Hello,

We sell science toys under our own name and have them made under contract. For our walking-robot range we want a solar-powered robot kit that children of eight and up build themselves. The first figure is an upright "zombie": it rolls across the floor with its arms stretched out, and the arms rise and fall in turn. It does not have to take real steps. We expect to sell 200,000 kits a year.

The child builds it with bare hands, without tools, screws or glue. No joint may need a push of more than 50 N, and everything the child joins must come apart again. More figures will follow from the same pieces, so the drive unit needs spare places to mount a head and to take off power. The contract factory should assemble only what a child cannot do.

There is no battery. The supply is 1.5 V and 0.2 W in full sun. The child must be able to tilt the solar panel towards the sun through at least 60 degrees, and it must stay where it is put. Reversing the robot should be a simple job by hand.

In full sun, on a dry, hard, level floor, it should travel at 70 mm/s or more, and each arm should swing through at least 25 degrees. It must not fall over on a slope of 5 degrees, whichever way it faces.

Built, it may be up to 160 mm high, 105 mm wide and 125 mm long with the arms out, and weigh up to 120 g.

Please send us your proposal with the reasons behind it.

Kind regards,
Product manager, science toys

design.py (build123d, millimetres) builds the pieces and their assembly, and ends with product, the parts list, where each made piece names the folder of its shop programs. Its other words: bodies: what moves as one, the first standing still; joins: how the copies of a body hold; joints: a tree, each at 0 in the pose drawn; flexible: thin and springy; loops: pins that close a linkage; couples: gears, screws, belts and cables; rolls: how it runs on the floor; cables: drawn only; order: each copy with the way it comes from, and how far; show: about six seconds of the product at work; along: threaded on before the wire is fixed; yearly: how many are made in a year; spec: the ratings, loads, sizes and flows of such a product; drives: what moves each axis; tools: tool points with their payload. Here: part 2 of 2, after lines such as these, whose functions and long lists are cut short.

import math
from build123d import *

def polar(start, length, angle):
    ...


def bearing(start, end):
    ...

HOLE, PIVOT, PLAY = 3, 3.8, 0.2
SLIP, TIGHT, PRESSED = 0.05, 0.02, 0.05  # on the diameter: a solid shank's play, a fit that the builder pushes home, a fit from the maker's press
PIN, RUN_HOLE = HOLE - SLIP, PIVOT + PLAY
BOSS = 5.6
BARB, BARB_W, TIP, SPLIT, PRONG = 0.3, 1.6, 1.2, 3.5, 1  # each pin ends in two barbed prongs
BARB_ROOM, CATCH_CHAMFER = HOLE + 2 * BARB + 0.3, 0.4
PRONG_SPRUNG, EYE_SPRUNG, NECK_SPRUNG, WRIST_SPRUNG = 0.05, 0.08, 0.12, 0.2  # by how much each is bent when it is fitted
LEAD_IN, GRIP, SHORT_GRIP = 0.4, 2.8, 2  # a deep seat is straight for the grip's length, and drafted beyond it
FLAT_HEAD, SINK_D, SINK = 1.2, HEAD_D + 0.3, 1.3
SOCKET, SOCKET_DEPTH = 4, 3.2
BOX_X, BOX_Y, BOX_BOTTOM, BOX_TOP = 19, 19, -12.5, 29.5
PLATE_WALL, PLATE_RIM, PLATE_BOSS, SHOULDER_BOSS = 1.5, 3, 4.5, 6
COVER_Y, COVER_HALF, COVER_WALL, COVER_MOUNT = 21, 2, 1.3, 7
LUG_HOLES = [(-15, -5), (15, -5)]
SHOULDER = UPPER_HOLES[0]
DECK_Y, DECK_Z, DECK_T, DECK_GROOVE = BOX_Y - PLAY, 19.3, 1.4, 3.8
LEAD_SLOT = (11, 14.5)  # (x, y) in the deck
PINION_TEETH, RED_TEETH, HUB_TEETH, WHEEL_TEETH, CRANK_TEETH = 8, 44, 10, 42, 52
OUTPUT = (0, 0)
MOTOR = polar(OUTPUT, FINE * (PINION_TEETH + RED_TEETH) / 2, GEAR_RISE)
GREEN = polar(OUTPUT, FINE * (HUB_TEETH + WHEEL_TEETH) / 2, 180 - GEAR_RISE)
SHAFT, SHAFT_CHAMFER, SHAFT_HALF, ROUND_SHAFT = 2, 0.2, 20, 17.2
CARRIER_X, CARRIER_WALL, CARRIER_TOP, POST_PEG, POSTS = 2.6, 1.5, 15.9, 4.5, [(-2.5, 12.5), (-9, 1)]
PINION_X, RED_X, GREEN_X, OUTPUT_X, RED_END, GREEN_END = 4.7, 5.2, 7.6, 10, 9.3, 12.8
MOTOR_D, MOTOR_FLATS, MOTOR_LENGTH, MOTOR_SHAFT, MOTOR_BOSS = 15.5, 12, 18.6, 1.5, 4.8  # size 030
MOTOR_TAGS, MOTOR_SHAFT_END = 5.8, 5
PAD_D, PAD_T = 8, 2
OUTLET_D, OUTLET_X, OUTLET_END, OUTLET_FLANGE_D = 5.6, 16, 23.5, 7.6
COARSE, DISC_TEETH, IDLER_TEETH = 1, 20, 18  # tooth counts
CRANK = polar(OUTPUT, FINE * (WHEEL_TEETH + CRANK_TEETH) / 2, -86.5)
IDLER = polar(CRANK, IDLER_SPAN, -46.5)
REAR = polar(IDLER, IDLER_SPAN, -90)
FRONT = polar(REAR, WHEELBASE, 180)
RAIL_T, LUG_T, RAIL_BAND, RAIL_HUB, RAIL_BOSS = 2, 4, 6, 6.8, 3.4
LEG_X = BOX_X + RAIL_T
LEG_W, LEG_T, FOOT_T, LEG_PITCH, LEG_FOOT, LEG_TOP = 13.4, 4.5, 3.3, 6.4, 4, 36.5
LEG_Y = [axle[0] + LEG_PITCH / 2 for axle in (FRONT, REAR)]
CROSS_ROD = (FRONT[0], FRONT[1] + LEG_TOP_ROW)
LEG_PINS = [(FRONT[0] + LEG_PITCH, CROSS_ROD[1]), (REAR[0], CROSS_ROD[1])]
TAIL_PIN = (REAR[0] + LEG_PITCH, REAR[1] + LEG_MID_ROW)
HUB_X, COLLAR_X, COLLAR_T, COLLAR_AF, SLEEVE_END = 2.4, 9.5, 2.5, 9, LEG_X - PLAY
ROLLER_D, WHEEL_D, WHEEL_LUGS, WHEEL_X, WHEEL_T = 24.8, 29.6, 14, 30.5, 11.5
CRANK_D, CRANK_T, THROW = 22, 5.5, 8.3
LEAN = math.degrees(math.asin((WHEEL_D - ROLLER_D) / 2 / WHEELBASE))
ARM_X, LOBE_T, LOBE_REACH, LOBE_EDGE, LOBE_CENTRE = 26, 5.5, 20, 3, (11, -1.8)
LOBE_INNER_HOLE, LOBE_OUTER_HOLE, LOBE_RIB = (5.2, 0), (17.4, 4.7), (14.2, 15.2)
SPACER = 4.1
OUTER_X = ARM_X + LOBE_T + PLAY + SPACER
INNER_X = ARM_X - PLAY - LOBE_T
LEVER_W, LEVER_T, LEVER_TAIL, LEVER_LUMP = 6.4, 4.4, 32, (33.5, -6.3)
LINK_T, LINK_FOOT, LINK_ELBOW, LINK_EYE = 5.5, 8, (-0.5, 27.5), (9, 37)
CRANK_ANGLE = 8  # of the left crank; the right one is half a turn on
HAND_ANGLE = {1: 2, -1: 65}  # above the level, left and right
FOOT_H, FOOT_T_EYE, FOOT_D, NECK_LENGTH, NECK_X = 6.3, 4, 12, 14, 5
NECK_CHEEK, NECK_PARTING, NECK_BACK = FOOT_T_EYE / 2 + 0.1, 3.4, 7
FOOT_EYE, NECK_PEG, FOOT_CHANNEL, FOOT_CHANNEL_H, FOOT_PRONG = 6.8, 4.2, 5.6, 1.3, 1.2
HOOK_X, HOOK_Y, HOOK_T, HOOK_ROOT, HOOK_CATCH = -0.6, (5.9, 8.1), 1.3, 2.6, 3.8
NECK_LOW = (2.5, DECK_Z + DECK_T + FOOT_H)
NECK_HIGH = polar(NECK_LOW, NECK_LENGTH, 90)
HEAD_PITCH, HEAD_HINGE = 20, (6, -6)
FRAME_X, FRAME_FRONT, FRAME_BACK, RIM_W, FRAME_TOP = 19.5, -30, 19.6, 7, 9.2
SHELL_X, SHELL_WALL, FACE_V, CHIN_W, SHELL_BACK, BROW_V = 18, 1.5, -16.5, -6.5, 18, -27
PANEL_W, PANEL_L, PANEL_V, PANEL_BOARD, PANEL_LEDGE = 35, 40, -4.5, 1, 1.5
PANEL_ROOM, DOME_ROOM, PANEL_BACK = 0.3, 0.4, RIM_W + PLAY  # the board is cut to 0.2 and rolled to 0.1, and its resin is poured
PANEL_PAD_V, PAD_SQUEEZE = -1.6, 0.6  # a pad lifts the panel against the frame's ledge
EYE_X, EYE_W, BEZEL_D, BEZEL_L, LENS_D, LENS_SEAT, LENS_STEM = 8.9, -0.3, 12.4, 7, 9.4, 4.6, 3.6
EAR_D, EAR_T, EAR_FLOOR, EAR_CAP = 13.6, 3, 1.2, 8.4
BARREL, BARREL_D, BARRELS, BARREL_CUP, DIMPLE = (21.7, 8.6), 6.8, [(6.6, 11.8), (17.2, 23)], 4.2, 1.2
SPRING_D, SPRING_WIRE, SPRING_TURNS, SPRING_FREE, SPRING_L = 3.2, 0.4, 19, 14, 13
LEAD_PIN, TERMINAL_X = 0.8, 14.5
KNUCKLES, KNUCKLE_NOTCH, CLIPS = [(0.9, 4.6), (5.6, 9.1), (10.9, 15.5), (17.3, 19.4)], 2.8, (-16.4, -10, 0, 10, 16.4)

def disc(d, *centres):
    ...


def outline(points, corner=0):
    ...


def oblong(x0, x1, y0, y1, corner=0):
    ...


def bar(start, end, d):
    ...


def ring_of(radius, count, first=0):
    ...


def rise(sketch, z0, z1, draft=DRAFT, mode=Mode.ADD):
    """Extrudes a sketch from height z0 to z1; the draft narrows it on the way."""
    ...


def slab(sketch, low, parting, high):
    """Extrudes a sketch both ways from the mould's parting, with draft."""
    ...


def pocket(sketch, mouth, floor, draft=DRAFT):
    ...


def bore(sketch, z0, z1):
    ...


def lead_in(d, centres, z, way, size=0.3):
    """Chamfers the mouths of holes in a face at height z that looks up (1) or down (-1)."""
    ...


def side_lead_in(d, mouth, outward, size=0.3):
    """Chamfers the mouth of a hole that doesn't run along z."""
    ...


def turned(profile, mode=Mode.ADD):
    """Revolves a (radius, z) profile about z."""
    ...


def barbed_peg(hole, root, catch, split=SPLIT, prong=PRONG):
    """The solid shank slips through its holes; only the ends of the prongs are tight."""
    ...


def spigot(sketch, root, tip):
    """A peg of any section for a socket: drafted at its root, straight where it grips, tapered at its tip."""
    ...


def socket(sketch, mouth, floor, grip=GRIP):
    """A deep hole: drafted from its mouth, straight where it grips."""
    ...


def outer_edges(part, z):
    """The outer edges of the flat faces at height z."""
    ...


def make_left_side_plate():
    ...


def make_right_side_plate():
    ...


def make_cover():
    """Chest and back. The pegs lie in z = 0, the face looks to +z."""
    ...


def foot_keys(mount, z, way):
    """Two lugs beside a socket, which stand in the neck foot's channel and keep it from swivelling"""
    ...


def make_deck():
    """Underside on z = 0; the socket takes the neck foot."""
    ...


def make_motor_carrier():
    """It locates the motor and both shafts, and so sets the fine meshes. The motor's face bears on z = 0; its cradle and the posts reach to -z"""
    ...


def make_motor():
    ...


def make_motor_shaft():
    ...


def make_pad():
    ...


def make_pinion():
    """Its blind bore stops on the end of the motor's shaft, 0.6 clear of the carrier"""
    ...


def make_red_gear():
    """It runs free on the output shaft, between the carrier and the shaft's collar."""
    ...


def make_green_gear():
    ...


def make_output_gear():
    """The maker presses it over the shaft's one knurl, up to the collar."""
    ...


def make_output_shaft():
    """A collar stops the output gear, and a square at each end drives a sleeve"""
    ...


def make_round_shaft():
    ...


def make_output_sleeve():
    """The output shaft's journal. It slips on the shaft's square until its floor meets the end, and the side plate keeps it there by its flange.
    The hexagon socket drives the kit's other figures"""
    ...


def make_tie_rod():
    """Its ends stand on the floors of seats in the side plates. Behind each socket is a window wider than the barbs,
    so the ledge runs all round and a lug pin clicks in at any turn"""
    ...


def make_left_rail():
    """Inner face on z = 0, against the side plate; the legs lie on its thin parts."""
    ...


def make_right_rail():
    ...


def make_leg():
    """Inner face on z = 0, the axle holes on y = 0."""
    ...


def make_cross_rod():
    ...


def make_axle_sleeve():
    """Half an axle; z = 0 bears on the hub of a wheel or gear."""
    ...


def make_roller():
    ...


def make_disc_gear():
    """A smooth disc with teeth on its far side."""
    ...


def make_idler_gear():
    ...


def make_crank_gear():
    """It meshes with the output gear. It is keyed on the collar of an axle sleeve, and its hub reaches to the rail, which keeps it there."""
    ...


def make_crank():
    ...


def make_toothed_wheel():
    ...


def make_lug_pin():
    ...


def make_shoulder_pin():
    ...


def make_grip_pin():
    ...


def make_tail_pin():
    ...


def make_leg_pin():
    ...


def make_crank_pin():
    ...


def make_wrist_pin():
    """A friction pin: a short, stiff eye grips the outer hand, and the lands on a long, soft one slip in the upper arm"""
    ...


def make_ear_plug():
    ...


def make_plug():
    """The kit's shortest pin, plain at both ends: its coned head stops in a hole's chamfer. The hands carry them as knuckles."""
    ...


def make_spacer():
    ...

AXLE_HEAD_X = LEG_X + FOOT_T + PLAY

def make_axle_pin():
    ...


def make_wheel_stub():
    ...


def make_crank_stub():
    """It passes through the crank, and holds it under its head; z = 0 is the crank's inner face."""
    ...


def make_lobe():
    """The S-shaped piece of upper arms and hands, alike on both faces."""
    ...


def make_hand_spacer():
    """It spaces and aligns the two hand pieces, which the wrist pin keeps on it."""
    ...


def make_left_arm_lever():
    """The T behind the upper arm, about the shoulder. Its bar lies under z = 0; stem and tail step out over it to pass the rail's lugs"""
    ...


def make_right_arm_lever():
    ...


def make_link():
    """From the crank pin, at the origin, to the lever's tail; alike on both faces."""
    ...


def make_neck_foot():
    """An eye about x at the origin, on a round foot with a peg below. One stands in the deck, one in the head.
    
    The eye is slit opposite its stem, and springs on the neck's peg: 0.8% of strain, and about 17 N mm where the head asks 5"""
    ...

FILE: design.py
def hook_window():
    """The opening in the left neck half through which the mould forms the hook's barb."""
    with BuildPart() as window:
        rise(oblong(HOOK_X - 0.15, HOOK_X + 1.3, HOOK_Y[0] - 0.2, HOOK_Y[1] + 0.2), HOOK_CATCH, -HOOK_CATCH)
    return window.part


def neck_half(pegged):
    """The seam lies on z = 0, the lower hinge at the origin."""
    eyes = [(0, 0), (0, NECK_LENGTH)]
    block = outline([(-4.6, 3), (6, 3), (NECK_BACK, 6), (NECK_BACK, 9.4), (2.6, NECK_LENGTH - 1.6), (-4.6, NECK_LENGTH - 1.6)], 1)
    with BuildPart() as half:
        slab(block + bar(*eyes, BOSS), NECK_CHEEK, NECK_PARTING, NECK_X)
        rise(block, NECK_PARTING, 0.2)
        bore(disc(FOOT_EYE + 1, *eyes), 0, NECK_CHEEK)
        rise(disc(BOSS), NECK_PARTING, 9)
        pocket(oblong(2.1, 5.7, 5.8, 8.8, 0.7), NECK_X, NECK_PARTING - 1.4)
        pocket(oblong(-3.3, 1, 5.3, 9.6, 0.7), NECK_X, HOOK_CATCH if pegged else HOOK_CATCH - PLAY)  # the hook's square barb has room to click in
        pocket(oblong(-3.3, 5.2, 3.7, 4.4), NECK_X, NECK_X - 0.3, 20)
        pocket(disc(3.5), 9, NECK_X)
        if pegged:
            spigot(disc(NECK_PEG, *eyes), NECK_CHEEK, -NECK_CHEEK)
            rise(disc(HOLE - TIGHT, *eyes), -NECK_CHEEK, LEAD_IN - NECK_X)
            rise(disc(PIN - SLIP, *eyes), LEAD_IN - NECK_X, -NECK_X, 30)
            pocket(disc(1.8, *eyes), NECK_X, 1.2 - NECK_CHEEK)
            pocket(oblong(HOOK_X - HOOK_T - 1, HOOK_X + 1.4, HOOK_Y[0] - 1, HOOK_Y[1] + 1), 0.2, HOOK_ROOT)
            rise(oblong(HOOK_X - HOOK_T, HOOK_X, *HOOK_Y), HOOK_ROOT, -NECK_X)
            barb = outline([(HOOK_X - 0.4, -HOOK_CATCH), (HOOK_X + 0.4, -HOOK_CATCH), (HOOK_X + 0.4, -HOOK_CATCH - 0.3), (HOOK_X - 0.1, -NECK_X), (HOOK_X - 0.4, -NECK_X)])
            extrude(Plane.XZ.offset(-HOOK_Y[0] - 0.2) * barb, amount=HOOK_Y[0] - HOOK_Y[1] + 0.4)
            add(hook_window(), mode=Mode.SUBTRACT)
        else:
            pocket(oblong(HOOK_X - HOOK_T - 0.6, HOOK_X + 0.1, HOOK_Y[0] - PLAY, HOOK_Y[1] + PLAY), 0.2, HOOK_CATCH)
            bore(disc(HOLE, *eyes), 0, NECK_X)
            lead_in(HOLE, eyes, NECK_CHEEK, -1, 0.2)
    return half.part


def make_left_neck_half():
    return neck_half(True)


def make_right_neck_half():
    return mirror(neck_half(False), Plane.XY)


def across_head(sketch, x0, x1, mode=Mode.ADD):
    """Extrudes a (v, w) sketch from x0 to x1."""
    return extrude(Plane.YZ.offset(min(x0, x1)) * sketch, amount=abs(x1 - x0), mode=mode)


def spring_slot(way):
    """The room for a spring terminal, open from below."""
    v, w = BARREL
    r = SPRING_D / 2 + 0.05
    x0, x1 = [way * TERMINAL_X + end * (SPRING_L / 2 + 0.09) for end in (-1, 1)]
    arch = disc(2 * r, BARREL) + outline([(v - r, w), (v - r - 0.1, w - 5), (v + r + 0.1, w - 5), (v + r, w)])
    with BuildPart() as slot:
        across_head(arch, x0, x1)
        rise(oblong(x0, x1, v - 3, v + 3), w - 5, w + 2, mode=Mode.INTERSECT)
    return slot.part


def make_head_frame():
    v, w = BARREL
    cheek = outline([(-26, RIM_W), (-25, 5.3), (-17.7, 4.3), (-14.5, -2.4), (-8, -2.4), (-3, -3.6), (3, -3.6), (11.5, 1.5), (16, RIM_W)])
    with BuildPart() as cheeks:
        for way in (-1, 1):
            rise(oblong(way * (SHELL_X + 0.05), way * (FRAME_X - 0.03), -27, 17), RIM_W, -4, 0.6)
        across_head(cheek, -FRAME_X, FRAME_X, Mode.INTERSECT)
    with BuildPart() as frame:
        slab(oblong(-FRAME_X, FRAME_X, FRAME_FRONT, FRAME_BACK, 1.5), RIM_W, w, FRAME_TOP)
        slab(oblong(-7.5, 7.5, FRAME_BACK - 1, v + 1.5), RIM_W, w, FRAME_TOP)
        add(cheeks.part)
        for way in (-1, 1):
            for x0, x1 in KNUCKLES:
                knuckle = extrude(Plane.XY.offset(RIM_W - 2.4) * oblong(way * x0, way * x1, FRAME_FRONT + 0.4, BROW_V - PLAY), amount=2.4, mode=Mode.PRIVATE)
                add(knuckle.fillet(1, knuckle.edges().group_by(Axis.Z)[0].filter_by(Axis.X)))
            bore(oblong(way * (KNUCKLE_NOTCH - 0.45), way * (KNUCKLE_NOTCH + 0.45), FRAME_FRONT, FRAME_FRONT + 1), RIM_W - 2.4, RIM_W)
            for x0, x1 in BARRELS:
                r = BARREL_D / 2
                profile = outline([(way * x0, 0), (way * (x0 + 0.1), r - 0.5), (way * (x0 + 0.6), r), (way * (x1 - 0.6), r), (way * (x1 - 0.1), r - 0.5), (way * x1, 0)])
                revolve(profile.moved(Location((0, v, w))), Axis((0, v, w), (1, 0, 0)))
            add(spring_slot(way), mode=Mode.SUBTRACT)
            for d, depth in ((BARREL_CUP, 0.5), (DIMPLE, 0.9)):
                across_head(disc(d, BARREL), way * (BARRELS[1][1] - depth), way * BARRELS[1][1], Mode.SUBTRACT)
        bore(panel_outline(PANEL_ROOM), RIM_W, PANEL_BACK + PANEL_BOARD)
        bore(panel_outline(DOME_ROOM - PANEL_LEDGE), RIM_W, FRAME_TOP)
        across_head(disc(HOLE), -FRAME_X, FRAME_X, Mode.SUBTRACT)
        for way in (-1, 1):
            side_lead_in(HOLE, (way * FRAME_X, 0, 0), (way, 0, 0), LEAD_IN)
    return frame.part


def shell_body(inset, top):
    """The tub of the head, with the recess in which the neck works."""
    face, chin, back = FACE_V + inset, CHIN_W + inset, SHELL_BACK - inset
    with BuildSketch() as side:
        add(outline([(face - 0.1, top), (face + 0.1, chin), (8 - inset / 3, chin), (16.5 - inset * 0.8, -2.8 + inset * 0.6), (back, 6), (back, top)]))
        fillet(side.vertices().group_by(Axis.Y)[0].sort_by(Axis.X)[0], 2.4 - inset)
    with BuildPart() as body:
        rise(oblong(inset - SHELL_X, SHELL_X - inset, face - 1, back + 1), top, chin)
        across_head(side.sketch, -SHELL_X, SHELL_X, Mode.INTERSECT)
        half = FOOT_D / 2 + 0.4 + inset
        pocket(oblong(-half, half, -3.5 - inset, 30, 1 + inset), CHIN_W, HEAD_HINGE[1] + FOOT_H + inset)
    return body.part


def make_head_shell():
    seat, mount, shelf = HEAD_HINGE[1] + FOOT_H, (0, HEAD_HINGE[0]), RIM_W - 1
    with BuildPart() as shell:
        add(shell_body(0, RIM_W))
        rise(oblong(-SHELL_X + 0.05, SHELL_X - 0.05, BROW_V, FACE_V + 0.5, 0.4), shelf, RIM_W, 0)
        for way in (-1, 1):
            loft([Plane.XY.offset(w) * oblong(way * (SHELL_X - 1.5 + k), way * (SHELL_X - 0.1 - k), v, FACE_V + 0.6) for w, v, k in ((shelf, -25, 0), (1.5, FACE_V - 0.3, 0.1))])
            bed = oblong(way * (BARRELS[0][1] + PLAY), way * (BARRELS[1][0] - PLAY), SHELL_BACK - 1, BARREL[0] + 1.5)
            rise(bed, RIM_W, RIM_W - 2.4, 0)  # under the spring, it takes the push on the lead's pin
            bore(oblong(way * (TERMINAL_X - 0.6), way * (TERMINAL_X + 0.6), SHELL_BACK - 3, 30), shelf, RIM_W)  # way for the panel's lead
        for x in CLIPS:  # between the knuckles of the brow
            rise(oblong(x - 0.7, x + 0.7, FRAME_FRONT + 0.7, BROW_V + 0.5), RIM_W, RIM_W - 2, 0)
        add(shell_body(SHELL_WALL, RIM_W), mode=Mode.SUBTRACT)
        rise(disc(6, (0, PANEL_PAD_V)), seat + 1, PANEL_BACK - PAD_T + PAD_SQUEEZE)  # the stand for the panel's pad
        pocket(disc(3.8, (0, PANEL_PAD_V)), PANEL_BACK - PAD_T + PAD_SQUEEZE, seat + SHELL_WALL)
        foot_keys(mount, seat, -1)
        rise(disc(6.8, mount), seat + 1, seat + SOCKET_DEPTH)
        socket(disc(SOCKET, mount), seat, seat + SOCKET_DEPTH)
        lead_in(SOCKET, [mount], seat, -1)
        for way in (-1, 1):
            across_head(disc(HOLE), way * (SHELL_X - 2), way * SHELL_X, Mode.SUBTRACT)
        extrude(Plane.XZ.offset(-FACE_V) * disc(LENS_STEM, (-EYE_X, EYE_W), (EYE_X, EYE_W)), amount=2, both=True, mode=Mode.SUBTRACT)
        for way in (-1, 1):
            side_lead_in(LENS_STEM, (way * EYE_X, FACE_V - 0.1, EYE_W), (0, -1, 0), LEAD_IN)
    return shell.part


def panel_outline(grow=0):
    return oblong(-PANEL_W / 2 - grow, PANEL_W / 2 + grow, PANEL_V - PANEL_L / 2 - grow, PANEL_V + PANEL_L / 2 + grow, 1.5)


def make_solar_panel():
    with BuildPart() as panel:
        rise(panel_outline(), 0, PANEL_BOARD, 0)
        rise(panel_outline(-PANEL_LEDGE), PANEL_BOARD, 3.6, 0)
        fillet(outer_edges(panel, 3.6), 1.3)
        rise(disc(2.4, (-12, 10), (12, 10)), 0, -0.3, 0)  # solder pads
    return panel.part


def make_spring_terminal():
    """An open-wound compression spring along z, seated in the barrels, with a solder tag that keeps it from turning.
    The lead's pin parts its middle turn, which grips it with about 6 N; the other turns close up, and spring and pin are still 4 short of solid."""
    r, side, middle = SPRING_D / 2, (SPRING_TURNS - 1) // 2, SPRING_L / 2
    parted = LEAD_PIN + SPRING_WIRE - EYE_SPRUNG
    pitch = (SPRING_L - SPRING_WIRE - parted) / (2 * side)
    height = lambda turn: SPRING_WIRE / 2 + pitch * turn + (parted - pitch) * min(max(turn - side, 0), 1)
    with BuildPart() as spring:
        with BuildLine() as coil:
            Spline([(*polar((0, 0), r - SPRING_WIRE / 2, 90 + 30 * k), height(k / 12)) for k in range(12 * SPRING_TURNS + 1)])
        with BuildSketch(Plane(coil.line @ 0, z_dir=coil.line % 0)):
            Circle(SPRING_WIRE / 2)
        sweep(path=coil.line, is_frenet=True)
        rise(oblong(-5, 0.3, -r - 0.9, -r - 0.1) + oblong(-0.3, 0.3, -r - 0.5, SPRING_WIRE / 2 - r), middle - 0.4, middle + 0.4, 0)
    return spring.part


def make_lead_pin():
    with BuildPart() as piece:
        turned([(0, -2.4), (0.1, -2.4), (LEAD_PIN / 2, -1.3), (LEAD_PIN / 2, 0), (0.85, 0), (0.85, 2.2), (0, 2.2)])
    return piece.part


def make_eye_bezel():
    with BuildPart() as bezel:
        rise(disc(BEZEL_D - 0.7), 0, BEZEL_L)
        fillet(outer_edges(bezel, BEZEL_L), 0.4)
        rise(disc(1.7, *ring_of(BEZEL_D / 2 - 0.85, 14)), 0, 3.4)
        bore(disc(LENS_D), BEZEL_L, LENS_SEAT)
        pocket(disc(LENS_D - 1.2), LENS_SEAT, 1.3)
        bore(disc(LENS_STEM + 3 * BARB), 0, LENS_SEAT)
    return bezel.part


def make_eye_lens():
    """Its stem passes through the bezel and clicks into the face"""
    r = (LENS_D + TIGHT) / 2
    with BuildPart() as lens:
        with BuildSketch(Plane.XZ):
            with BuildLine():
                Polyline((0.4, 2.2), (0, 2.2), (0, -0.1), (2, -0.1), (r - 0.2, 0.02), (r, 0.3), (r, 1.6), (r - 0.7, 1.6))
                ThreePointArc((r - 0.7, 1.6), (2.8, 1.9), (1.5, 1.6))
                ThreePointArc((1.5, 1.6), (1, 2), (0.4, 2.2))
            make_face()
        revolve(axis=Axis.Z)
        barbed_peg(LENS_STEM, 0, -LENS_SEAT - 0.1 - SHELL_WALL, 5.5, 1.3)
    return lens.part


def make_ear_ring():
    r, cap = EAR_D / 2, EAR_CAP / 2 + 0.1
    with BuildPart() as ring:
        turned([(BARB_ROOM / 2, 0), (r, 0), (r - 0.05, EAR_T - 1.2), (r - 1.3, EAR_T), (cap + 0.05, EAR_T), (cap, EAR_FLOOR), (BARB_ROOM / 2, EAR_FLOOR)])
    return ring.part



SIDES = (1, -1)
AXLE_HEIGHT = ROLLER_D / 2 - FRONT[0] * math.sin(math.radians(LEAN)) - FRONT[1] * math.cos(math.radians(LEAN))
TORSO = Pos(0, 0, AXLE_HEIGHT) * Rot(LEAN, 0, 0)
HEAD = TORSO * Pos(0, *NECK_HIGH) * Rot(-HEAD_PITCH, 0, 0) * Pos(0, -HEAD_HINGE[0], -HEAD_HINGE[1])


def across(x, place=OUTPUT, turn=0, facing=1, frame=TORSO):
    """A piece whose z runs across the robot, toward its left (1) or right (-1), with its x turned up from backward."""
    return frame * Plane((x, *place), x_dir=(0, *polar((0, 0), 1, turn)), z_dir=(facing, 0, 0)).location


def meshed(centre, teeth, turn, mate_centre, mate_teeth):
    """How a mating gear stands so that its gap meets this gear's tooth."""
    line = bearing(centre, mate_centre)
    return line + 180 + 180 / mate_teeth + (line - turn) * teeth / mate_teeth


def on_piece(origin, turn, point, flip=1):
    return polar(polar(origin, point[0], turn), flip * point[1], turn + 90)


def tail_eye(crank_pin):
    """Where link and lever meet."""
    span, link = math.dist(SHOULDER, crank_pin), math.hypot(*LINK_EYE)
    corner = math.degrees(math.acos((LEVER_TAIL ** 2 + span ** 2 - link ** 2) / (2 * LEVER_TAIL * span)))
    return polar(SHOULDER, LEVER_TAIL, bearing(SHOULDER, crank_pin) + corner)


OUTPUT_TURN = meshed(CRANK, CRANK_TEETH, CRANK_ANGLE, OUTPUT, WHEEL_TEETH)
GREEN_TURN = meshed(OUTPUT, WHEEL_TEETH, OUTPUT_TURN, GREEN, HUB_TEETH)
RED_TURN = meshed(GREEN, WHEEL_TEETH, GREEN_TURN, OUTPUT, HUB_TEETH)
PINION_TURN = meshed(OUTPUT, RED_TEETH, RED_TURN, MOTOR, PINION_TEETH)
IDLER_TURN = meshed(CRANK, DISC_TEETH, CRANK_ANGLE, IDLER, IDLER_TEETH)
REAR_TURN = min((meshed(IDLER, IDLER_TEETH, IDLER_TURN, REAR, DISC_TEETH) + k * 360 / DISC_TEETH for k in range(DISC_TEETH)),
                key=lambda turn: abs(math.remainder(turn + LEAN + 90, 360 / WHEEL_LUGS)))  # a lug stands on the floor
AXLES = [(CRANK, CRANK_ANGLE), (IDLER, IDLER_TURN), (REAR, REAR_TURN), (FRONT, 0)]
CRANK_TURN = {side: CRANK_ANGLE + 90 - 90 * side for side in SIDES}
CRANK_PIN = {side: polar(CRANK, THROW, CRANK_TURN[side]) for side in SIDES}
TAIL = {side: tail_eye(CRANK_PIN[side]) for side in SIDES}
ARM_TURN = {side: bearing(SHOULDER, TAIL[side]) for side in SIDES}
LINK_TURN = {side: bearing(CRANK_PIN[side], TAIL[side]) - bearing((0, 0), LINK_EYE) for side in SIDES}
WRIST = {side: on_piece(SHOULDER, ARM_TURN[side] + 180, LOBE_OUTER_HOLE) for side in SIDES}
PALM = {side: polar(WRIST[side], -LOBE_REACH, -HAND_ANGLE[side]) for side in SIDES}
HAND_X = (INNER_X + LOBE_T / 2, OUTER_X + LOBE_T / 2)
HAND_PLUGS = [(-LOBE_REACH, 0), (-LOBE_INNER_HOLE[0], 0), LOBE_INNER_HOLE, LOBE_OUTER_HOLE]

if __name__ == "__main__":
    cover, tie_rod, outlet, leg, sleeve, disc_gear = make_cover(), make_tie_rod(), make_output_sleeve(), make_leg(), make_axle_sleeve(), make_disc_gear()
    crank, wheel, lobe, link, spacer, plug, foot = make_crank(), make_toothed_wheel(), make_lobe(), make_link(), make_spacer(), make_plug(), make_neck_foot()
    lug_pin, leg_pin, grip_pin, axle_pin, crank_pin, tail_pin = make_lug_pin(), make_leg_pin(), make_grip_pin(), make_axle_pin(), make_crank_pin(), make_tail_pin()
    shoulder_pin, wrist_pin, wheel_stub, crank_stub, hand_spacer = make_shoulder_pin(), make_wrist_pin(), make_wheel_stub(), make_crank_stub(), make_hand_spacer()
    bezel, lens, ear_ring, ear_plug, spring, lead_pin = make_eye_bezel(), make_eye_lens(), make_ear_ring(), make_ear_plug(), make_spring_terminal(), make_lead_pin()
    pad = make_pad()
    assembly = Compound(children=[
        across(BOX_X) * make_left_side_plate(),  # Left side plate-1
        across(-BOX_X) * make_right_side_plate(),  # Right side plate-1
        *[TORSO * Plane((0, -s * COVER_Y, 0), x_dir=(s, 0, 0), z_dir=(0, -s, 0)).location * cover for s in SIDES],  # Cover
        TORSO * Pos(0, 0, DECK_Z) * make_deck(),  # Deck-1
        across(CARRIER_X) * make_motor_carrier(),  # Motor carrier-1
        across(CARRIER_X, MOTOR) * make_motor(),  # Motor-1
        across(CARRIER_X, MOTOR) * make_motor_shaft(),  # Motor shaft-1
        across(PLATE_WALL - BOX_X, MOTOR) * pad,  # Pad-1
        across(PINION_X, MOTOR, PINION_TURN) * make_pinion(),  # Pinion-1
        across(RED_X, OUTPUT, RED_TURN) * make_red_gear(),  # Red gear-1
        across(GREEN_X, GREEN, GREEN_TURN) * make_green_gear(),  # Green gear-1
        across(OUTPUT_X, OUTPUT, OUTPUT_TURN) * make_output_gear(),  # Output gear-1
        across(-SHAFT_HALF) * make_output_shaft(),  # Output shaft-1
        across(CARRIER_X - 2.5, GREEN) * make_round_shaft(),  # Round shaft-1
        *[across(s * OUTLET_X, facing=s) * outlet for s in SIDES],  # Output sleeve
        *[across(0, place) * tie_rod for place in LUG_HOLES],  # Tie rod
        across(BOX_X) * make_left_rail(),  # Left rail-1
        across(-BOX_X) * make_right_rail(),  # Right rail-1
        *[across(s * (BOX_X + LUG_T), place, facing=s) * lug_pin for s in SIDES for place in LUG_HOLES],  # Lug pin
        across(0, CROSS_ROD, -90) * make_cross_rod(),  # Cross rod-1
        *[across(s * LEG_X, (y, REAR[1]), 90 - 90 * s, s) * leg for s in SIDES for y in LEG_Y],  # Leg
        *[across(s * (LEG_X + LEG_T - SINK), place, facing=s) * leg_pin for s in SIDES for place in LEG_PINS],  # Leg pin
        *[across(s * (LEG_X + LEG_T), TAIL_PIN, facing=s) * grip_pin for s in SIDES],  # Grip pin
        *[across(s * HUB_X, place, turn, s) * sleeve for place, turn in AXLES for s in SIDES],  # Axle sleeve
        across(0, CRANK, CRANK_ANGLE) * disc_gear,  # Disc gear-1
        across(0, REAR, REAR_TURN) * disc_gear,  # Disc gear-2
        across(COLLAR_X, CRANK, CRANK_ANGLE) * make_crank_gear(),  # Crank gear-1
        across(0, IDLER, IDLER_TURN) * make_idler_gear(),  # Idler gear-1
        across(0, FRONT) * make_roller(),  # Roller-1
        *[across(s * AXLE_HEAD_X, place, turn + 90, s) * axle_pin for place, turn in AXLES[1::2] for s in SIDES],  # Axle pin
        *[across(s * AXLE_HEAD_X, REAR, REAR_TURN + 90, s) * wheel_stub for s in SIDES],  # Wheel stub
        *[across(s * WHEEL_X, REAR, REAR_TURN, s) * wheel for s in SIDES],  # Toothed wheel
        *[across(s * ARM_X, CRANK, CRANK_ANGLE + 90, s) * crank_stub for s in SIDES],  # Crank stub
        *[across(s * ARM_X, CRANK, CRANK_TURN[s], s) * crank for s in SIDES],  # Crank
        *[across(s * (ARM_X + CRANK_T), CRANK_PIN[s], facing=s) * spacer for s in SIDES],  # Spacer
        *[across(s * (OUTER_X + LINK_T - SINK + PLAY), CRANK_PIN[s], CRANK_ANGLE + 90, s) * crank_pin for s in SIDES],  # Crank pin
        *[across(s * (OUTER_X + LINK_T / 2), CRANK_PIN[s], LINK_TURN[s]) * link for s in SIDES],  # Link
        across(ARM_X, SHOULDER, ARM_TURN[1]) * make_left_arm_lever(),  # Left arm lever-1
        across(-ARM_X, SHOULDER, ARM_TURN[-1]) * make_right_arm_lever(),  # Right arm lever-1
        *[across(s * (ARM_X + LOBE_T / 2), SHOULDER, ARM_TURN[s]) * lobe for s in SIDES],  # Lobe
        *[across(s * (ARM_X + LOBE_T + PLAY), SHOULDER, facing=s) * shoulder_pin for s in SIDES],  # Shoulder pin
        *[across(s * (ARM_X + LOBE_T), polar(SHOULDER, LOBE_REACH, ARM_TURN[s]), facing=s) * grip_pin for s in SIDES],  # Grip pin
        *[across(s * (OUTER_X + LINK_T + PLAY), TAIL[s], facing=s) * tail_pin for s in SIDES],  # Tail pin
        *[across(s * (ARM_X + LOBE_T / 2), on_piece(SHOULDER, ARM_TURN[s], LEVER_LUMP), facing=-s) * plug for s in SIDES],  # Plug
        *[across(s * x, PALM[s], -HAND_ANGLE[s], -1) * lobe for s in SIDES for x in HAND_X],  # Lobe
        *[across(s * sum(HAND_X) / 2, PALM[s], 210) * hand_spacer for s in SIDES],  # Hand spacer
        *[across(s * (OUTER_X - SPACER), WRIST[s], facing=s) * spacer for s in SIDES],  # Spacer
        *[across(s * (OUTER_X + LOBE_T), WRIST[s], facing=s) * wrist_pin for s in SIDES],  # Wrist pin
        *[across(s * x, on_piece(PALM[s], -HAND_ANGLE[s], hole, -1), facing=s) * plug for s in SIDES for x in HAND_X for hole in HAND_PLUGS],  # Plug

        TORSO * Pos(0, *NECK_LOW) * foot,  # Neck foot-1
        HEAD * Pos(0, *HEAD_HINGE) * Rot(0, 180, 0) * foot,  # Neck foot-2
        across(0, NECK_LOW) * make_left_neck_half(),  # Left neck half-1
        across(0, NECK_LOW) * make_right_neck_half(),  # Right neck half-1
        HEAD * make_head_shell(),  # Head shell-1
        HEAD * make_head_frame(),  # Head frame-1
        HEAD * Pos(0, 0, PANEL_BACK) * make_solar_panel(),  # Solar panel-1
        HEAD * Pos(0, PANEL_PAD_V, PANEL_BACK - PAD_T) * pad,  # Pad-2
        *[across(s * TERMINAL_X - SPRING_L / 2, BARREL, frame=HEAD) * spring for s in SIDES],  # Spring terminal
        *[HEAD * Pos(s * TERMINAL_X, BARREL[0], BARREL[1] + SPRING_D / 2) * lead_pin for s in SIDES],  # Lead pin
        *[HEAD * Pos(s * EYE_X, FACE_V - 0.1, EYE_W) * Rot(90, 0, 0) * bezel for s in SIDES],  # Eye bezel
        *[HEAD * Pos(s * EYE_X, FACE_V - 0.1 - LENS_SEAT, EYE_W) * Rot(90, 0, 0) * lens for s in SIDES],  # Eye lens
        *[across(s * FRAME_X, facing=s, frame=HEAD) * ear_ring for s in SIDES],  # Ear ring
        *[across(s * (FRAME_X + EAR_FLOOR), facing=s, frame=HEAD) * ear_plug for s in SIDES],  # Ear plug
    ])


def spot(x, y, z, frame=TORSO):
    return list((frame * Pos(x, y, z)).position)


def heading(x, y, z, frame=TORSO):
    return list((frame * Pos(x, y, z)).position - frame.position)


def moulded(finish, material, *names):
    return {name: {"folder": name.lower().replace(" ", "_"), "material": material, "finish": finish} for name in names}


WHITE, YELLOW, BLACK = "#ececec plastic", "#f0cc14 plastic", "#161616 plastic"
POM = "acetal (POM)"
MOTOR_NAME = "solar motor FF-030, brushed, 1.5 V 0.13 A, knurled shaft, with leads"

NAMES = {1: "left", -1: "right"}
NUMBER = {1: 1, -1: 2}
X = [1, 0, 0]


def copies(name, *numbers):
    return [f"{name}-{n}" for n in numbers]


def pressed(piece, *others):
    return [[piece, other, "press"] for other in others]


def snapped(catch, *pins):
    return [[piece, catch, "snap"] for piece in pins]


def put(pieces, direction, travel, frame=TORSO):
    return {"put": pieces.split(", ") if isinstance(pieces, str) else pieces, "from": heading(*direction, frame), "travel": travel}


def hinge(name, on, place, x=0, **more):
    return {"name": name, "type": "hinge", "on": on, "moves": name, "at": spot(x, *place), "axis": X, **more}


def mesh(follows, drive, ratio, *between):
    return {"follows": follows, "drive": drive, "ratio": ratio, "between": list(between)}


def axle_steps(wheel, first):
    return [{"put": [wheel]}, put(f"Axle sleeve-{first}", (1, 0, 0), 10), put(f"Axle sleeve-{first + 1}", (-1, 0, 0), 10)]


def hand_plugs(side, layer):
    first = 3 + len(HAND_PLUGS) * (2 * NUMBER[side] - 2 + layer)
    return copies("Plug", *range(first, first + len(HAND_PLUGS)))


def side_bodies(side):
    n, name = NUMBER[side], NAMES[side]
    return {f"{name} shoulder": [f"{name.title()} arm lever-1", f"Lobe-{n}", f"Plug-{n}", f"Grip pin-{n + 2}", f"Tail pin-{n}"],
            f"{name} link": [f"Link-{n}"],
            f"{name} wrist": [*copies("Lobe", 2 * n + 1, 2 * n + 2), f"Hand spacer-{n}", f"Spacer-{n + 2}", f"Wrist pin-{n}", *hand_plugs(side, 0), *hand_plugs(side, 1)]}


def side_joins(side):
    n, name = NUMBER[side], NAMES[side].title()
    plate, rail, lever = f"{name} side plate-1", f"{name} rail-1", f"{name} arm lever-1"
    legs, hands = copies("Leg", 2 * n - 1, 2 * n), copies("Lobe", 2 * n + 1, 2 * n + 2)
    sleeves = copies("Axle sleeve", n, n + 2, n + 4, n + 6)
    return [*pressed(plate, "Cover-1", "Cover-2", "Tie rod-1", "Tie rod-2"), *snapped(plate, f"Shoulder pin-{n}"),
            *[join for k in (1, 2) for join in snapped(f"Tie rod-{k}", f"Lug pin-{2 * n - 2 + k}")],
            *snapped(rail, *copies("Leg pin", 2 * n - 1, 2 * n), f"Grip pin-{n}"), *snapped(legs[0], "Cross rod-1"),
            *[join for sleeve, hub, stub in zip(sleeves, ("Disc gear-1", "Idler gear-1", "Disc gear-2", "Roller-1"), (f"Crank stub-{n}", f"Axle pin-{n}", f"Wheel stub-{n}", f"Axle pin-{n + 2}"))
              for join in pressed(sleeve, hub) + snapped(sleeve, stub)],
            *snapped(f"Toothed wheel-{n}", f"Wheel stub-{n}"), *pressed(f"Crank stub-{n}", f"Crank-{n}"), *snapped(f"Crank-{n}", f"Crank pin-{n}"),
            *snapped(lever, f"Grip pin-{n + 2}", f"Tail pin-{n}"), *pressed(lever, f"Plug-{n}"),
            *pressed(f"Wrist pin-{n}", hands[1]), *snapped(hands[0], f"Wrist pin-{n}"),
            *[join for layer in (0, 1) for join in pressed(hands[layer], f"Hand spacer-{n}", *hand_plugs(side, layer))],
            *pressed(f"Eye lens-{n}", f"Eye bezel-{n}"), *snapped("Head shell-1", f"Eye lens-{n}", f"Ear plug-{n}"), *snapped("Head frame-1", f"Ear plug-{n}"),
            [f"Spring terminal-{n}", f"Lead pin-{n}", "clamp"]]


def side_joints(side):
    name = NAMES[side]
    return [hinge(f"{name} link", "crank", CRANK_PIN[side], side * HAND_X[1]),
            hinge(f"{name} shoulder", "frame", SHOULDER, side * ARM_X),
            hinge(f"{name} wrist", f"{name} shoulder", WRIST[side], side * (ARM_X + LOBE_T / 2), range=WRIST_RANGE[side], holds_by=[f"Wrist pin-{NUMBER[side]}", f"Lobe-{NUMBER[side]}"])]


def rail_steps(side):
    n, out = NUMBER[side], (side, 0, 0)
    return [put(f"{NAMES[side].title()} rail-1", out, 15), put(copies("Lug pin", 2 * n - 1, 2 * n), out, 20)]


def leg_steps(side):
    n, out = NUMBER[side], (side, 0, 0)
    return [put(copies("Leg", 2 * n - 1, 2 * n), out, 15), put([*copies("Leg pin", 2 * n - 1, 2 * n), f"Grip pin-{n}"], out, 15)]


def end_steps(name, first):
    """The two journals of an axle, which follow it at once."""
    return [put(f"{name}-{first}", (1, 0, 0), 15), put(f"{name}-{first + 1}", (-1, 0, 0), 15)]


def arm_steps(side):
    n, name, out = NUMBER[side], NAMES[side], (side, 0, 0)
    inner, outer = copies("Lobe", 2 * n + 1, 2 * n + 2)
    arm = [{"put": [inner]}, put([f"Hand spacer-{n}", *hand_plugs(side, 0)], out, 12), put(f"Lobe-{n}", out, 20), put(f"Spacer-{n + 2}", out, 15), put(outer, out, 12),
           put([f"Wrist pin-{n}", *hand_plugs(side, 1)], out, 25), put(f"{name.title()} arm lever-1", (-side, 0, 0), 20), put(f"Grip pin-{n + 2}", out, 15), put(f"Plug-{n}", (-side, 0, 0), 15)]
    return [put(f"Toothed wheel-{n}", out, 15),
            {"group": f"{name} crank", "steps": [{"put": [f"Crank-{n}"]}, put(f"Crank stub-{n}", out, 20)]}, put(f"@{name} crank", out, 15),
            {"group": f"{name} arm", "steps": arm}, put(f"@{name} arm", out, 30), put(f"Shoulder pin-{n}", out, 25),
            put(f"Spacer-{n}", out, 10), put(f"Link-{n}", out, 15), put([f"Crank pin-{n}", f"Tail pin-{n}"], out, 20)]


def lead(colour, *points):
    """Each point: body, place, direction, both in the torso's frame or, on the head, in the head's."""
    frame = lambda body: HEAD if body == "head" else TORSO
    return {"d": 0.8, "finish": f"{colour} plastic", "through": [[body, spot(*place, frame(body)), heading(*direction, frame(body))] for body, place, direction in points]}


def motor_lead(colour, side, *loop):
    """From a motor tag over the carrier, up through the deck, and in a slack loop to a pin on the head."""
    tag, slot, y = MOTOR[0] + side * MOTOR_TAGS, LEAD_SLOT[0] + side * 0.9, LEAD_SLOT[1] + side * 0.5
    return lead(colour, ("frame", (CARRIER_X - MOTOR_LENGTH - 0.7, tag, MOTOR[1] + 0.8), (0, 0, 1)), ("frame", (CARRIER_X - MOTOR_LENGTH - 0.7, tag, 12.5), (0, 0, 1)),
                ("frame", (-12, tag + 1.5 - side * 2, 16.5), (1, 0.3 - side * 0.5, 0)), ("frame", (0, y, 16.6), (1, 0, 0)), ("frame", (slot - 4.5, y, 16.3), (1, 0, 0)),
                ("frame", (slot, LEAD_SLOT[1], DECK_Z + DECK_T), (0, 0, 1)),
                *loop, ("head", (side * TERMINAL_X, BARREL[0], BARREL[1] + SPRING_D / 2 + 2.2), (0, 0, -1)))


def panel_lead(colour, side):
    return lead(colour, ("head", (side * 12, 10, PANEL_BACK - 0.6), (side * 0.6, 1, 0)), ("head", (side * TERMINAL_X, BARREL[0] - 5, RIM_W - 0.5), (0, 1, 0)))


WRIST_RANGE = {1: [-108, 90], -1: [-43, 153]}  # down to where a hanging hand nears the front leg

product = {
    "name": "Solar robot kit, Zombie build",
    "yearly": 200000,
    "pieces": {
        **moulded(WHITE, "ABS", "Left side plate", "Right side plate", "Deck", "Motor carrier", "Left rail", "Right rail", "Leg", "Roller", "Disc gear", "Lobe", "Link",
                  "Left arm lever", "Right arm lever", "Left neck half", "Right neck half", "Head frame", "Ear ring"),
        **moulded(YELLOW, "ABS", "Tie rod", "Axle sleeve", "Spacer"),
        **moulded(YELLOW, POM, "Pinion", "Cross rod", "Lug pin", "Leg pin", "Grip pin", "Tail pin", "Axle pin", "Crank pin", "Shoulder pin", "Wrist pin", "Wheel stub", "Hand spacer", "Plug"),
        **moulded(BLACK, "ABS", "Crank", "Toothed wheel", "Head shell", "Eye bezel"),
        **moulded(BLACK, POM, "Neck foot", "Output sleeve", "Crank gear", "Idler gear", "Crank stub", "Ear plug"),
        **moulded("#d0281e plastic", POM, "Red gear"),
        **moulded("#28b43c plastic", POM, "Green gear"),
        **moulded(WHITE, POM, "Output gear"),
        # Covers and lenses are clear resin with a deep tint; the finish gives the tint
        **moulded("translucent #005c9a plastic", "PC", "Cover"),
        **moulded("translucent #0fa57a plastic", "PC", "Eye lens"),
        "Output shaft": {"folder": "output_shaft", "material": "cold-heading steel C10C", "finish": "nickel"},
        "Round shaft": {"folder": "round_shaft", "material": "cold-heading steel C10C", "finish": "nickel"},
        "Pad": {"folder": "pad", "material": "foam", "finish": "dark grey foam"},
        "Motor": {"bought": MOTOR_NAME, "material": "steel", "finish": "zinc steel", "grams": 10.8},
        "Motor shaft": {"bought": MOTOR_NAME, "material": "steel", "finish": "steel", "grams": 0.2},
        "Solar panel": {"bought": "solar panel 1.5 V 130 mA, epoxy, 40 x 35, with a bare margin of 1.5", "material": "epoxy", "finish": "#1c1a5a plastic", "grams": 6.5},
        "Spring terminal": {"bought": f"coil spring terminal {SPRING_WIRE} x {SPRING_D} x {SPRING_FREE} free, open wound, with solder tag, nickel plated",
                            "material": "spring steel", "finish": "nickel", "grams": 0.2, "flexible": True},
        "Lead pin": {"bought": "crimp pin terminal 0.8, tinned brass", "material": "brass", "finish": "tin", "grams": 0.05},
    },
    "bodies": {
        "frame": [],
        "motor": ["Motor shaft-1", "Pinion-1"],
        "red gear": ["Red gear-1"],
        "green gear": ["Green gear-1"],
        "output": ["Output shaft-1", "Output gear-1", *copies("Output sleeve", 1, 2)],
        "crank": ["Disc gear-1", "Crank gear-1", *[copy for name in ("Axle sleeve", "Crank stub", "Crank", "Crank pin", "Spacer") for copy in copies(name, 1, 2)]],
        "idler": ["Idler gear-1", *copies("Axle sleeve", 3, 4), *copies("Axle pin", 1, 2)],
        "rear axle": ["Disc gear-2", *copies("Axle sleeve", 5, 6), *copies("Wheel stub", 1, 2), *copies("Toothed wheel", 1, 2)],
        "front axle": ["Roller-1", *copies("Axle sleeve", 7, 8), *copies("Axle pin", 3, 4)],
        **side_bodies(1), **side_bodies(-1),
        "neck": ["Left neck half-1", "Right neck half-1"],
        "head": ["Neck foot-2", "Head shell-1", "Head frame-1", "Solar panel-1", "Pad-2",
                 *[copy for name in ("Spring terminal", "Lead pin", "Eye bezel", "Eye lens", "Ear ring", "Ear plug") for copy in copies(name, 1, 2)]],
    },
    # The builder's press fits are 0.02 tight over about 2 mm, or sprung, and take 10 to 40 N each; rails, legs and upper arms lie captive under pins' heads.
    # Pinion and output gear hold by knurls, and come ready pressed. The pads are self-adhesive, not glued by the builder.
    "joins": [*side_joins(1), *side_joins(-1), ["Pad-1", "Right side plate-1", "glue"], ["Pad-2", "Solar panel-1", "glue"], *pressed("Motor carrier-1", "Right side plate-1"), *pressed("Motor shaft-1", "Pinion-1"),
              *pressed("Output shaft-1", "Output gear-1"), *pressed("Axle sleeve-1", "Crank gear-1"), *snapped("Deck-1", "Neck foot-1"), *snapped("Head shell-1", "Neck foot-2"),
              *snapped("Right neck half-1", "Left neck half-1")],
    "joints": [
        hinge("crank", "frame", CRANK), hinge("output", "frame", OUTPUT), hinge("green gear", "frame", GREEN, GREEN_X), hinge("red gear", "frame", OUTPUT, RED_X), hinge("motor", "frame", MOTOR),
        hinge("idler", "frame", IDLER), hinge("rear axle", "frame", REAR), hinge("front axle", "frame", FRONT),
        *side_joints(1), *side_joints(-1),
        # Each range ends where pieces meet while the other hinge stays put; turned against each other, neck and head fold further
        hinge("neck", "frame", NECK_LOW, range=[-39, 30], holds_by=["Left neck half-1", "Neck foot-1"]),
        hinge("head", "neck", NECK_HIGH, range=[-42, 40], holds_by=["Left neck half-1", "Neck foot-2"]),
    ],
    "loops": [{"between": [f"{NAMES[side]} link", f"{NAMES[side]} shoulder"], "at": spot(side * HAND_X[1], *TAIL[side]), "axis": X} for side in SIDES],
    "couples": [
        mesh("output", "crank", -CRANK_TEETH / WHEEL_TEETH, "Output gear-1", "Crank gear-1"),
        mesh("green gear", "output", -WHEEL_TEETH / HUB_TEETH, "Green gear-1", "Output gear-1"),
        mesh("red gear", "green gear", -WHEEL_TEETH / HUB_TEETH, "Red gear-1", "Green gear-1"),
        mesh("motor", "red gear", -RED_TEETH / PINION_TEETH, "Pinion-1", "Red gear-1"),
        mesh("idler", "crank", -DISC_TEETH / IDLER_TEETH, "Idler gear-1", "Disc gear-1"),
        mesh("rear axle", "idler", -IDLER_TEETH / DISC_TEETH, "Disc gear-2", "Idler gear-1"),
    ],
    # In full sun the motor gives 0.15 mN m at 7,000 rpm and 0.2 at stall; the four meshes pass on 60% of it.
    "drives": [{"joint": "crank", "by": ["Motor-1", "Motor shaft-1"], "rated": 0.0108, "peak": 0.0144, "speed": 350}],
    "tools": [{"on": f"Lobe-{2 * NUMBER[side] + 2}", "at": spot(side * HAND_X[1], *polar(PALM[side], -LOBE_REACH, -HAND_ANGLE[side])), "payload_kg": 0} for side in SIDES],
    "rolls": {"along": [0, -1, 0], "wheels": [["front axle", "Roller-1"], ["rear axle", "Toothed wheel-1", "Toothed wheel-2"]], "driven_by": "rear axle"},
    # One rail: the solar panel, 1.5 V and 130 mA, straight to the motor, with no switch or driver.
    # Plus: pad, short lead, left spring terminal, pin, red lead, rear motor tag. Minus: the same on the right, in black. Swapping the pins reverses the robot.
    # The motor's leads are knotted together under the deck's slot, which takes a pull on them; they are drawn without the knot
    "cables": [
        motor_lead("red", 1, ("frame", (12, 9, 31), (0, -0.1, 1)), ("frame", (17, 22, 38), (0.4, 1, 0.2)), ("head", (20.5, 32.5, 11), (0, 0.2, 1)), ("head", (17, 27, 18), (-0.4, -1, 0))),
        motor_lead("black", -1, ("frame", (5, 15, 27.5), (-1, 0, 0.2)), ("frame", (-5, 22, 35), (-0.2, 0.7, 0.7)), ("head", (-6, 30, 11), (-0.2, 0, 1)), ("head", (-11, 24.5, 18), (-0.8, -0.7, 0))),
        panel_lead("red", 1), panel_lead("black", -1),
    ],
    "order": [
        # The maker presses these two groups, each to its stop, and packs them whole; the rest is the builder's.
        {"group": "ready-pressed motor", "steps": [{"put": ["Motor carrier-1"]}, put("Motor-1, Motor shaft-1", (-1, 0, 0), 25), put("Pinion-1", (1, 0, 0), 10)]},
        {"group": "ready-pressed gear with shaft", "steps": [{"put": ["Output shaft-1"]}, put("Output gear-1", (1, 0, 0), 15)]},
        {"put": ["Right side plate-1"]}, put("Pad-1, Output sleeve-2, Tie rod-1, Tie rod-2", (1, 0, 0), 15),
        put("@ready-pressed motor", (1, 0, 0), 15), put("Round shaft-1, Red gear-1", (1, 0, 0), 25), put("Green gear-1", (1, 0, 0), 20),
        put("@ready-pressed gear with shaft", (1, 0, 0), 40), put("Output sleeve-1", (1, 0, 0), 15), put("Deck-1", (1, 0, 0), 15),
        {"put": ["Cover-1"], "path": [heading(2.5, 0, 0), heading(0, -15, 0)]}, {"put": ["Cover-2"], "path": [heading(2.5, 0, 0), heading(0, 15, 0)]}, put("Left side plate-1", (1, 0, 0), 15),
        *rail_steps(-1),
        {"group": "crank axle", "steps": [*axle_steps("Disc gear-1", 1), put("Crank gear-1", (1, 0, 0), 15)]},
        {"put": ["@crank axle"], "path": [heading(RAIL_T, 0, 0), heading(0, 0, -25)]}, put("Cross rod-1", (1, 0, 0), 10), *rail_steps(1), *leg_steps(1), *leg_steps(-1),
        {"group": "idler axle", "steps": axle_steps("Idler gear-1", 3)}, {"put": ["@idler axle"], "path": [heading(0, *polar((0, 0), 1.1, bearing(CRANK, IDLER))), heading(0, 0, -35)]},
        *end_steps("Axle pin", 1),
        {"group": "rear axle", "steps": axle_steps("Disc gear-2", 5)}, put("@rear axle", (0, 0, -1), 25), *end_steps("Wheel stub", 1),
        {"group": "front axle", "steps": axle_steps("Roller-1", 7)}, put("@front axle", (0, -1, 0), 25), *end_steps("Axle pin", 3),
        *arm_steps(1), *arm_steps(-1),
        {"group": "head", "steps": [
            {"put": ["Head frame-1"]}, put("Solar panel-1, Spring terminal-1, Spring terminal-2", (0, 0, -1), 20, HEAD), put("Pad-2", (0, 0, -1), 15, HEAD), put("Head shell-1", (0, 0, -1), 20, HEAD),
            put("Ear ring-1", (1, 0, 0), 10), put("Ear plug-1", (1, 0, 0), 10), put("Ear ring-2", (-1, 0, 0), 10), put("Ear plug-2", (-1, 0, 0), 10),
            put("Eye bezel-1, Eye bezel-2", (0, 0, -1), 15, HEAD), put("Eye lens-1, Eye lens-2", (0, -1, 0), 20, HEAD)]},
        {"group": "neck", "steps": [{"put": ["Left neck half-1"]}, put("Neck foot-1, Neck foot-2", (-1, 0, 0), 15), put("Right neck half-1", (-1, 0, 0), 15)]},
        put("@neck", (0, 0, 1), 15), put("@head", (0, 0, 1), 20, HEAD), put("Lead pin-1, Lead pin-2", (0, 0, 1), 10, HEAD),
    ],
    "show": [{"move": {"head": 22, "neck": -8}, "seconds": 0.8}, {"move": {"head": 0, "neck": 0, "right wrist": 40}, "seconds": 0.8},
             {"move": {"crank": 1080}, "seconds": 3.6, "steady": True}, {"move": {"left wrist": -50, "right wrist": 0}, "seconds": 0.8}],
    # Rolling and rocking the arms ask about 3 N mm at the axle. It tips at about 10 degrees, past the single roller, and at about 7.7 with head and hands fully forward.
    "spec": {"grams": 109, "volts": 1.5, "watts": 0.2, "work": [{"drive": "crank", "by": "motor", "out": "rear axle", "travel": 360, "newtons": 3, "rated": 10.8}]},
}
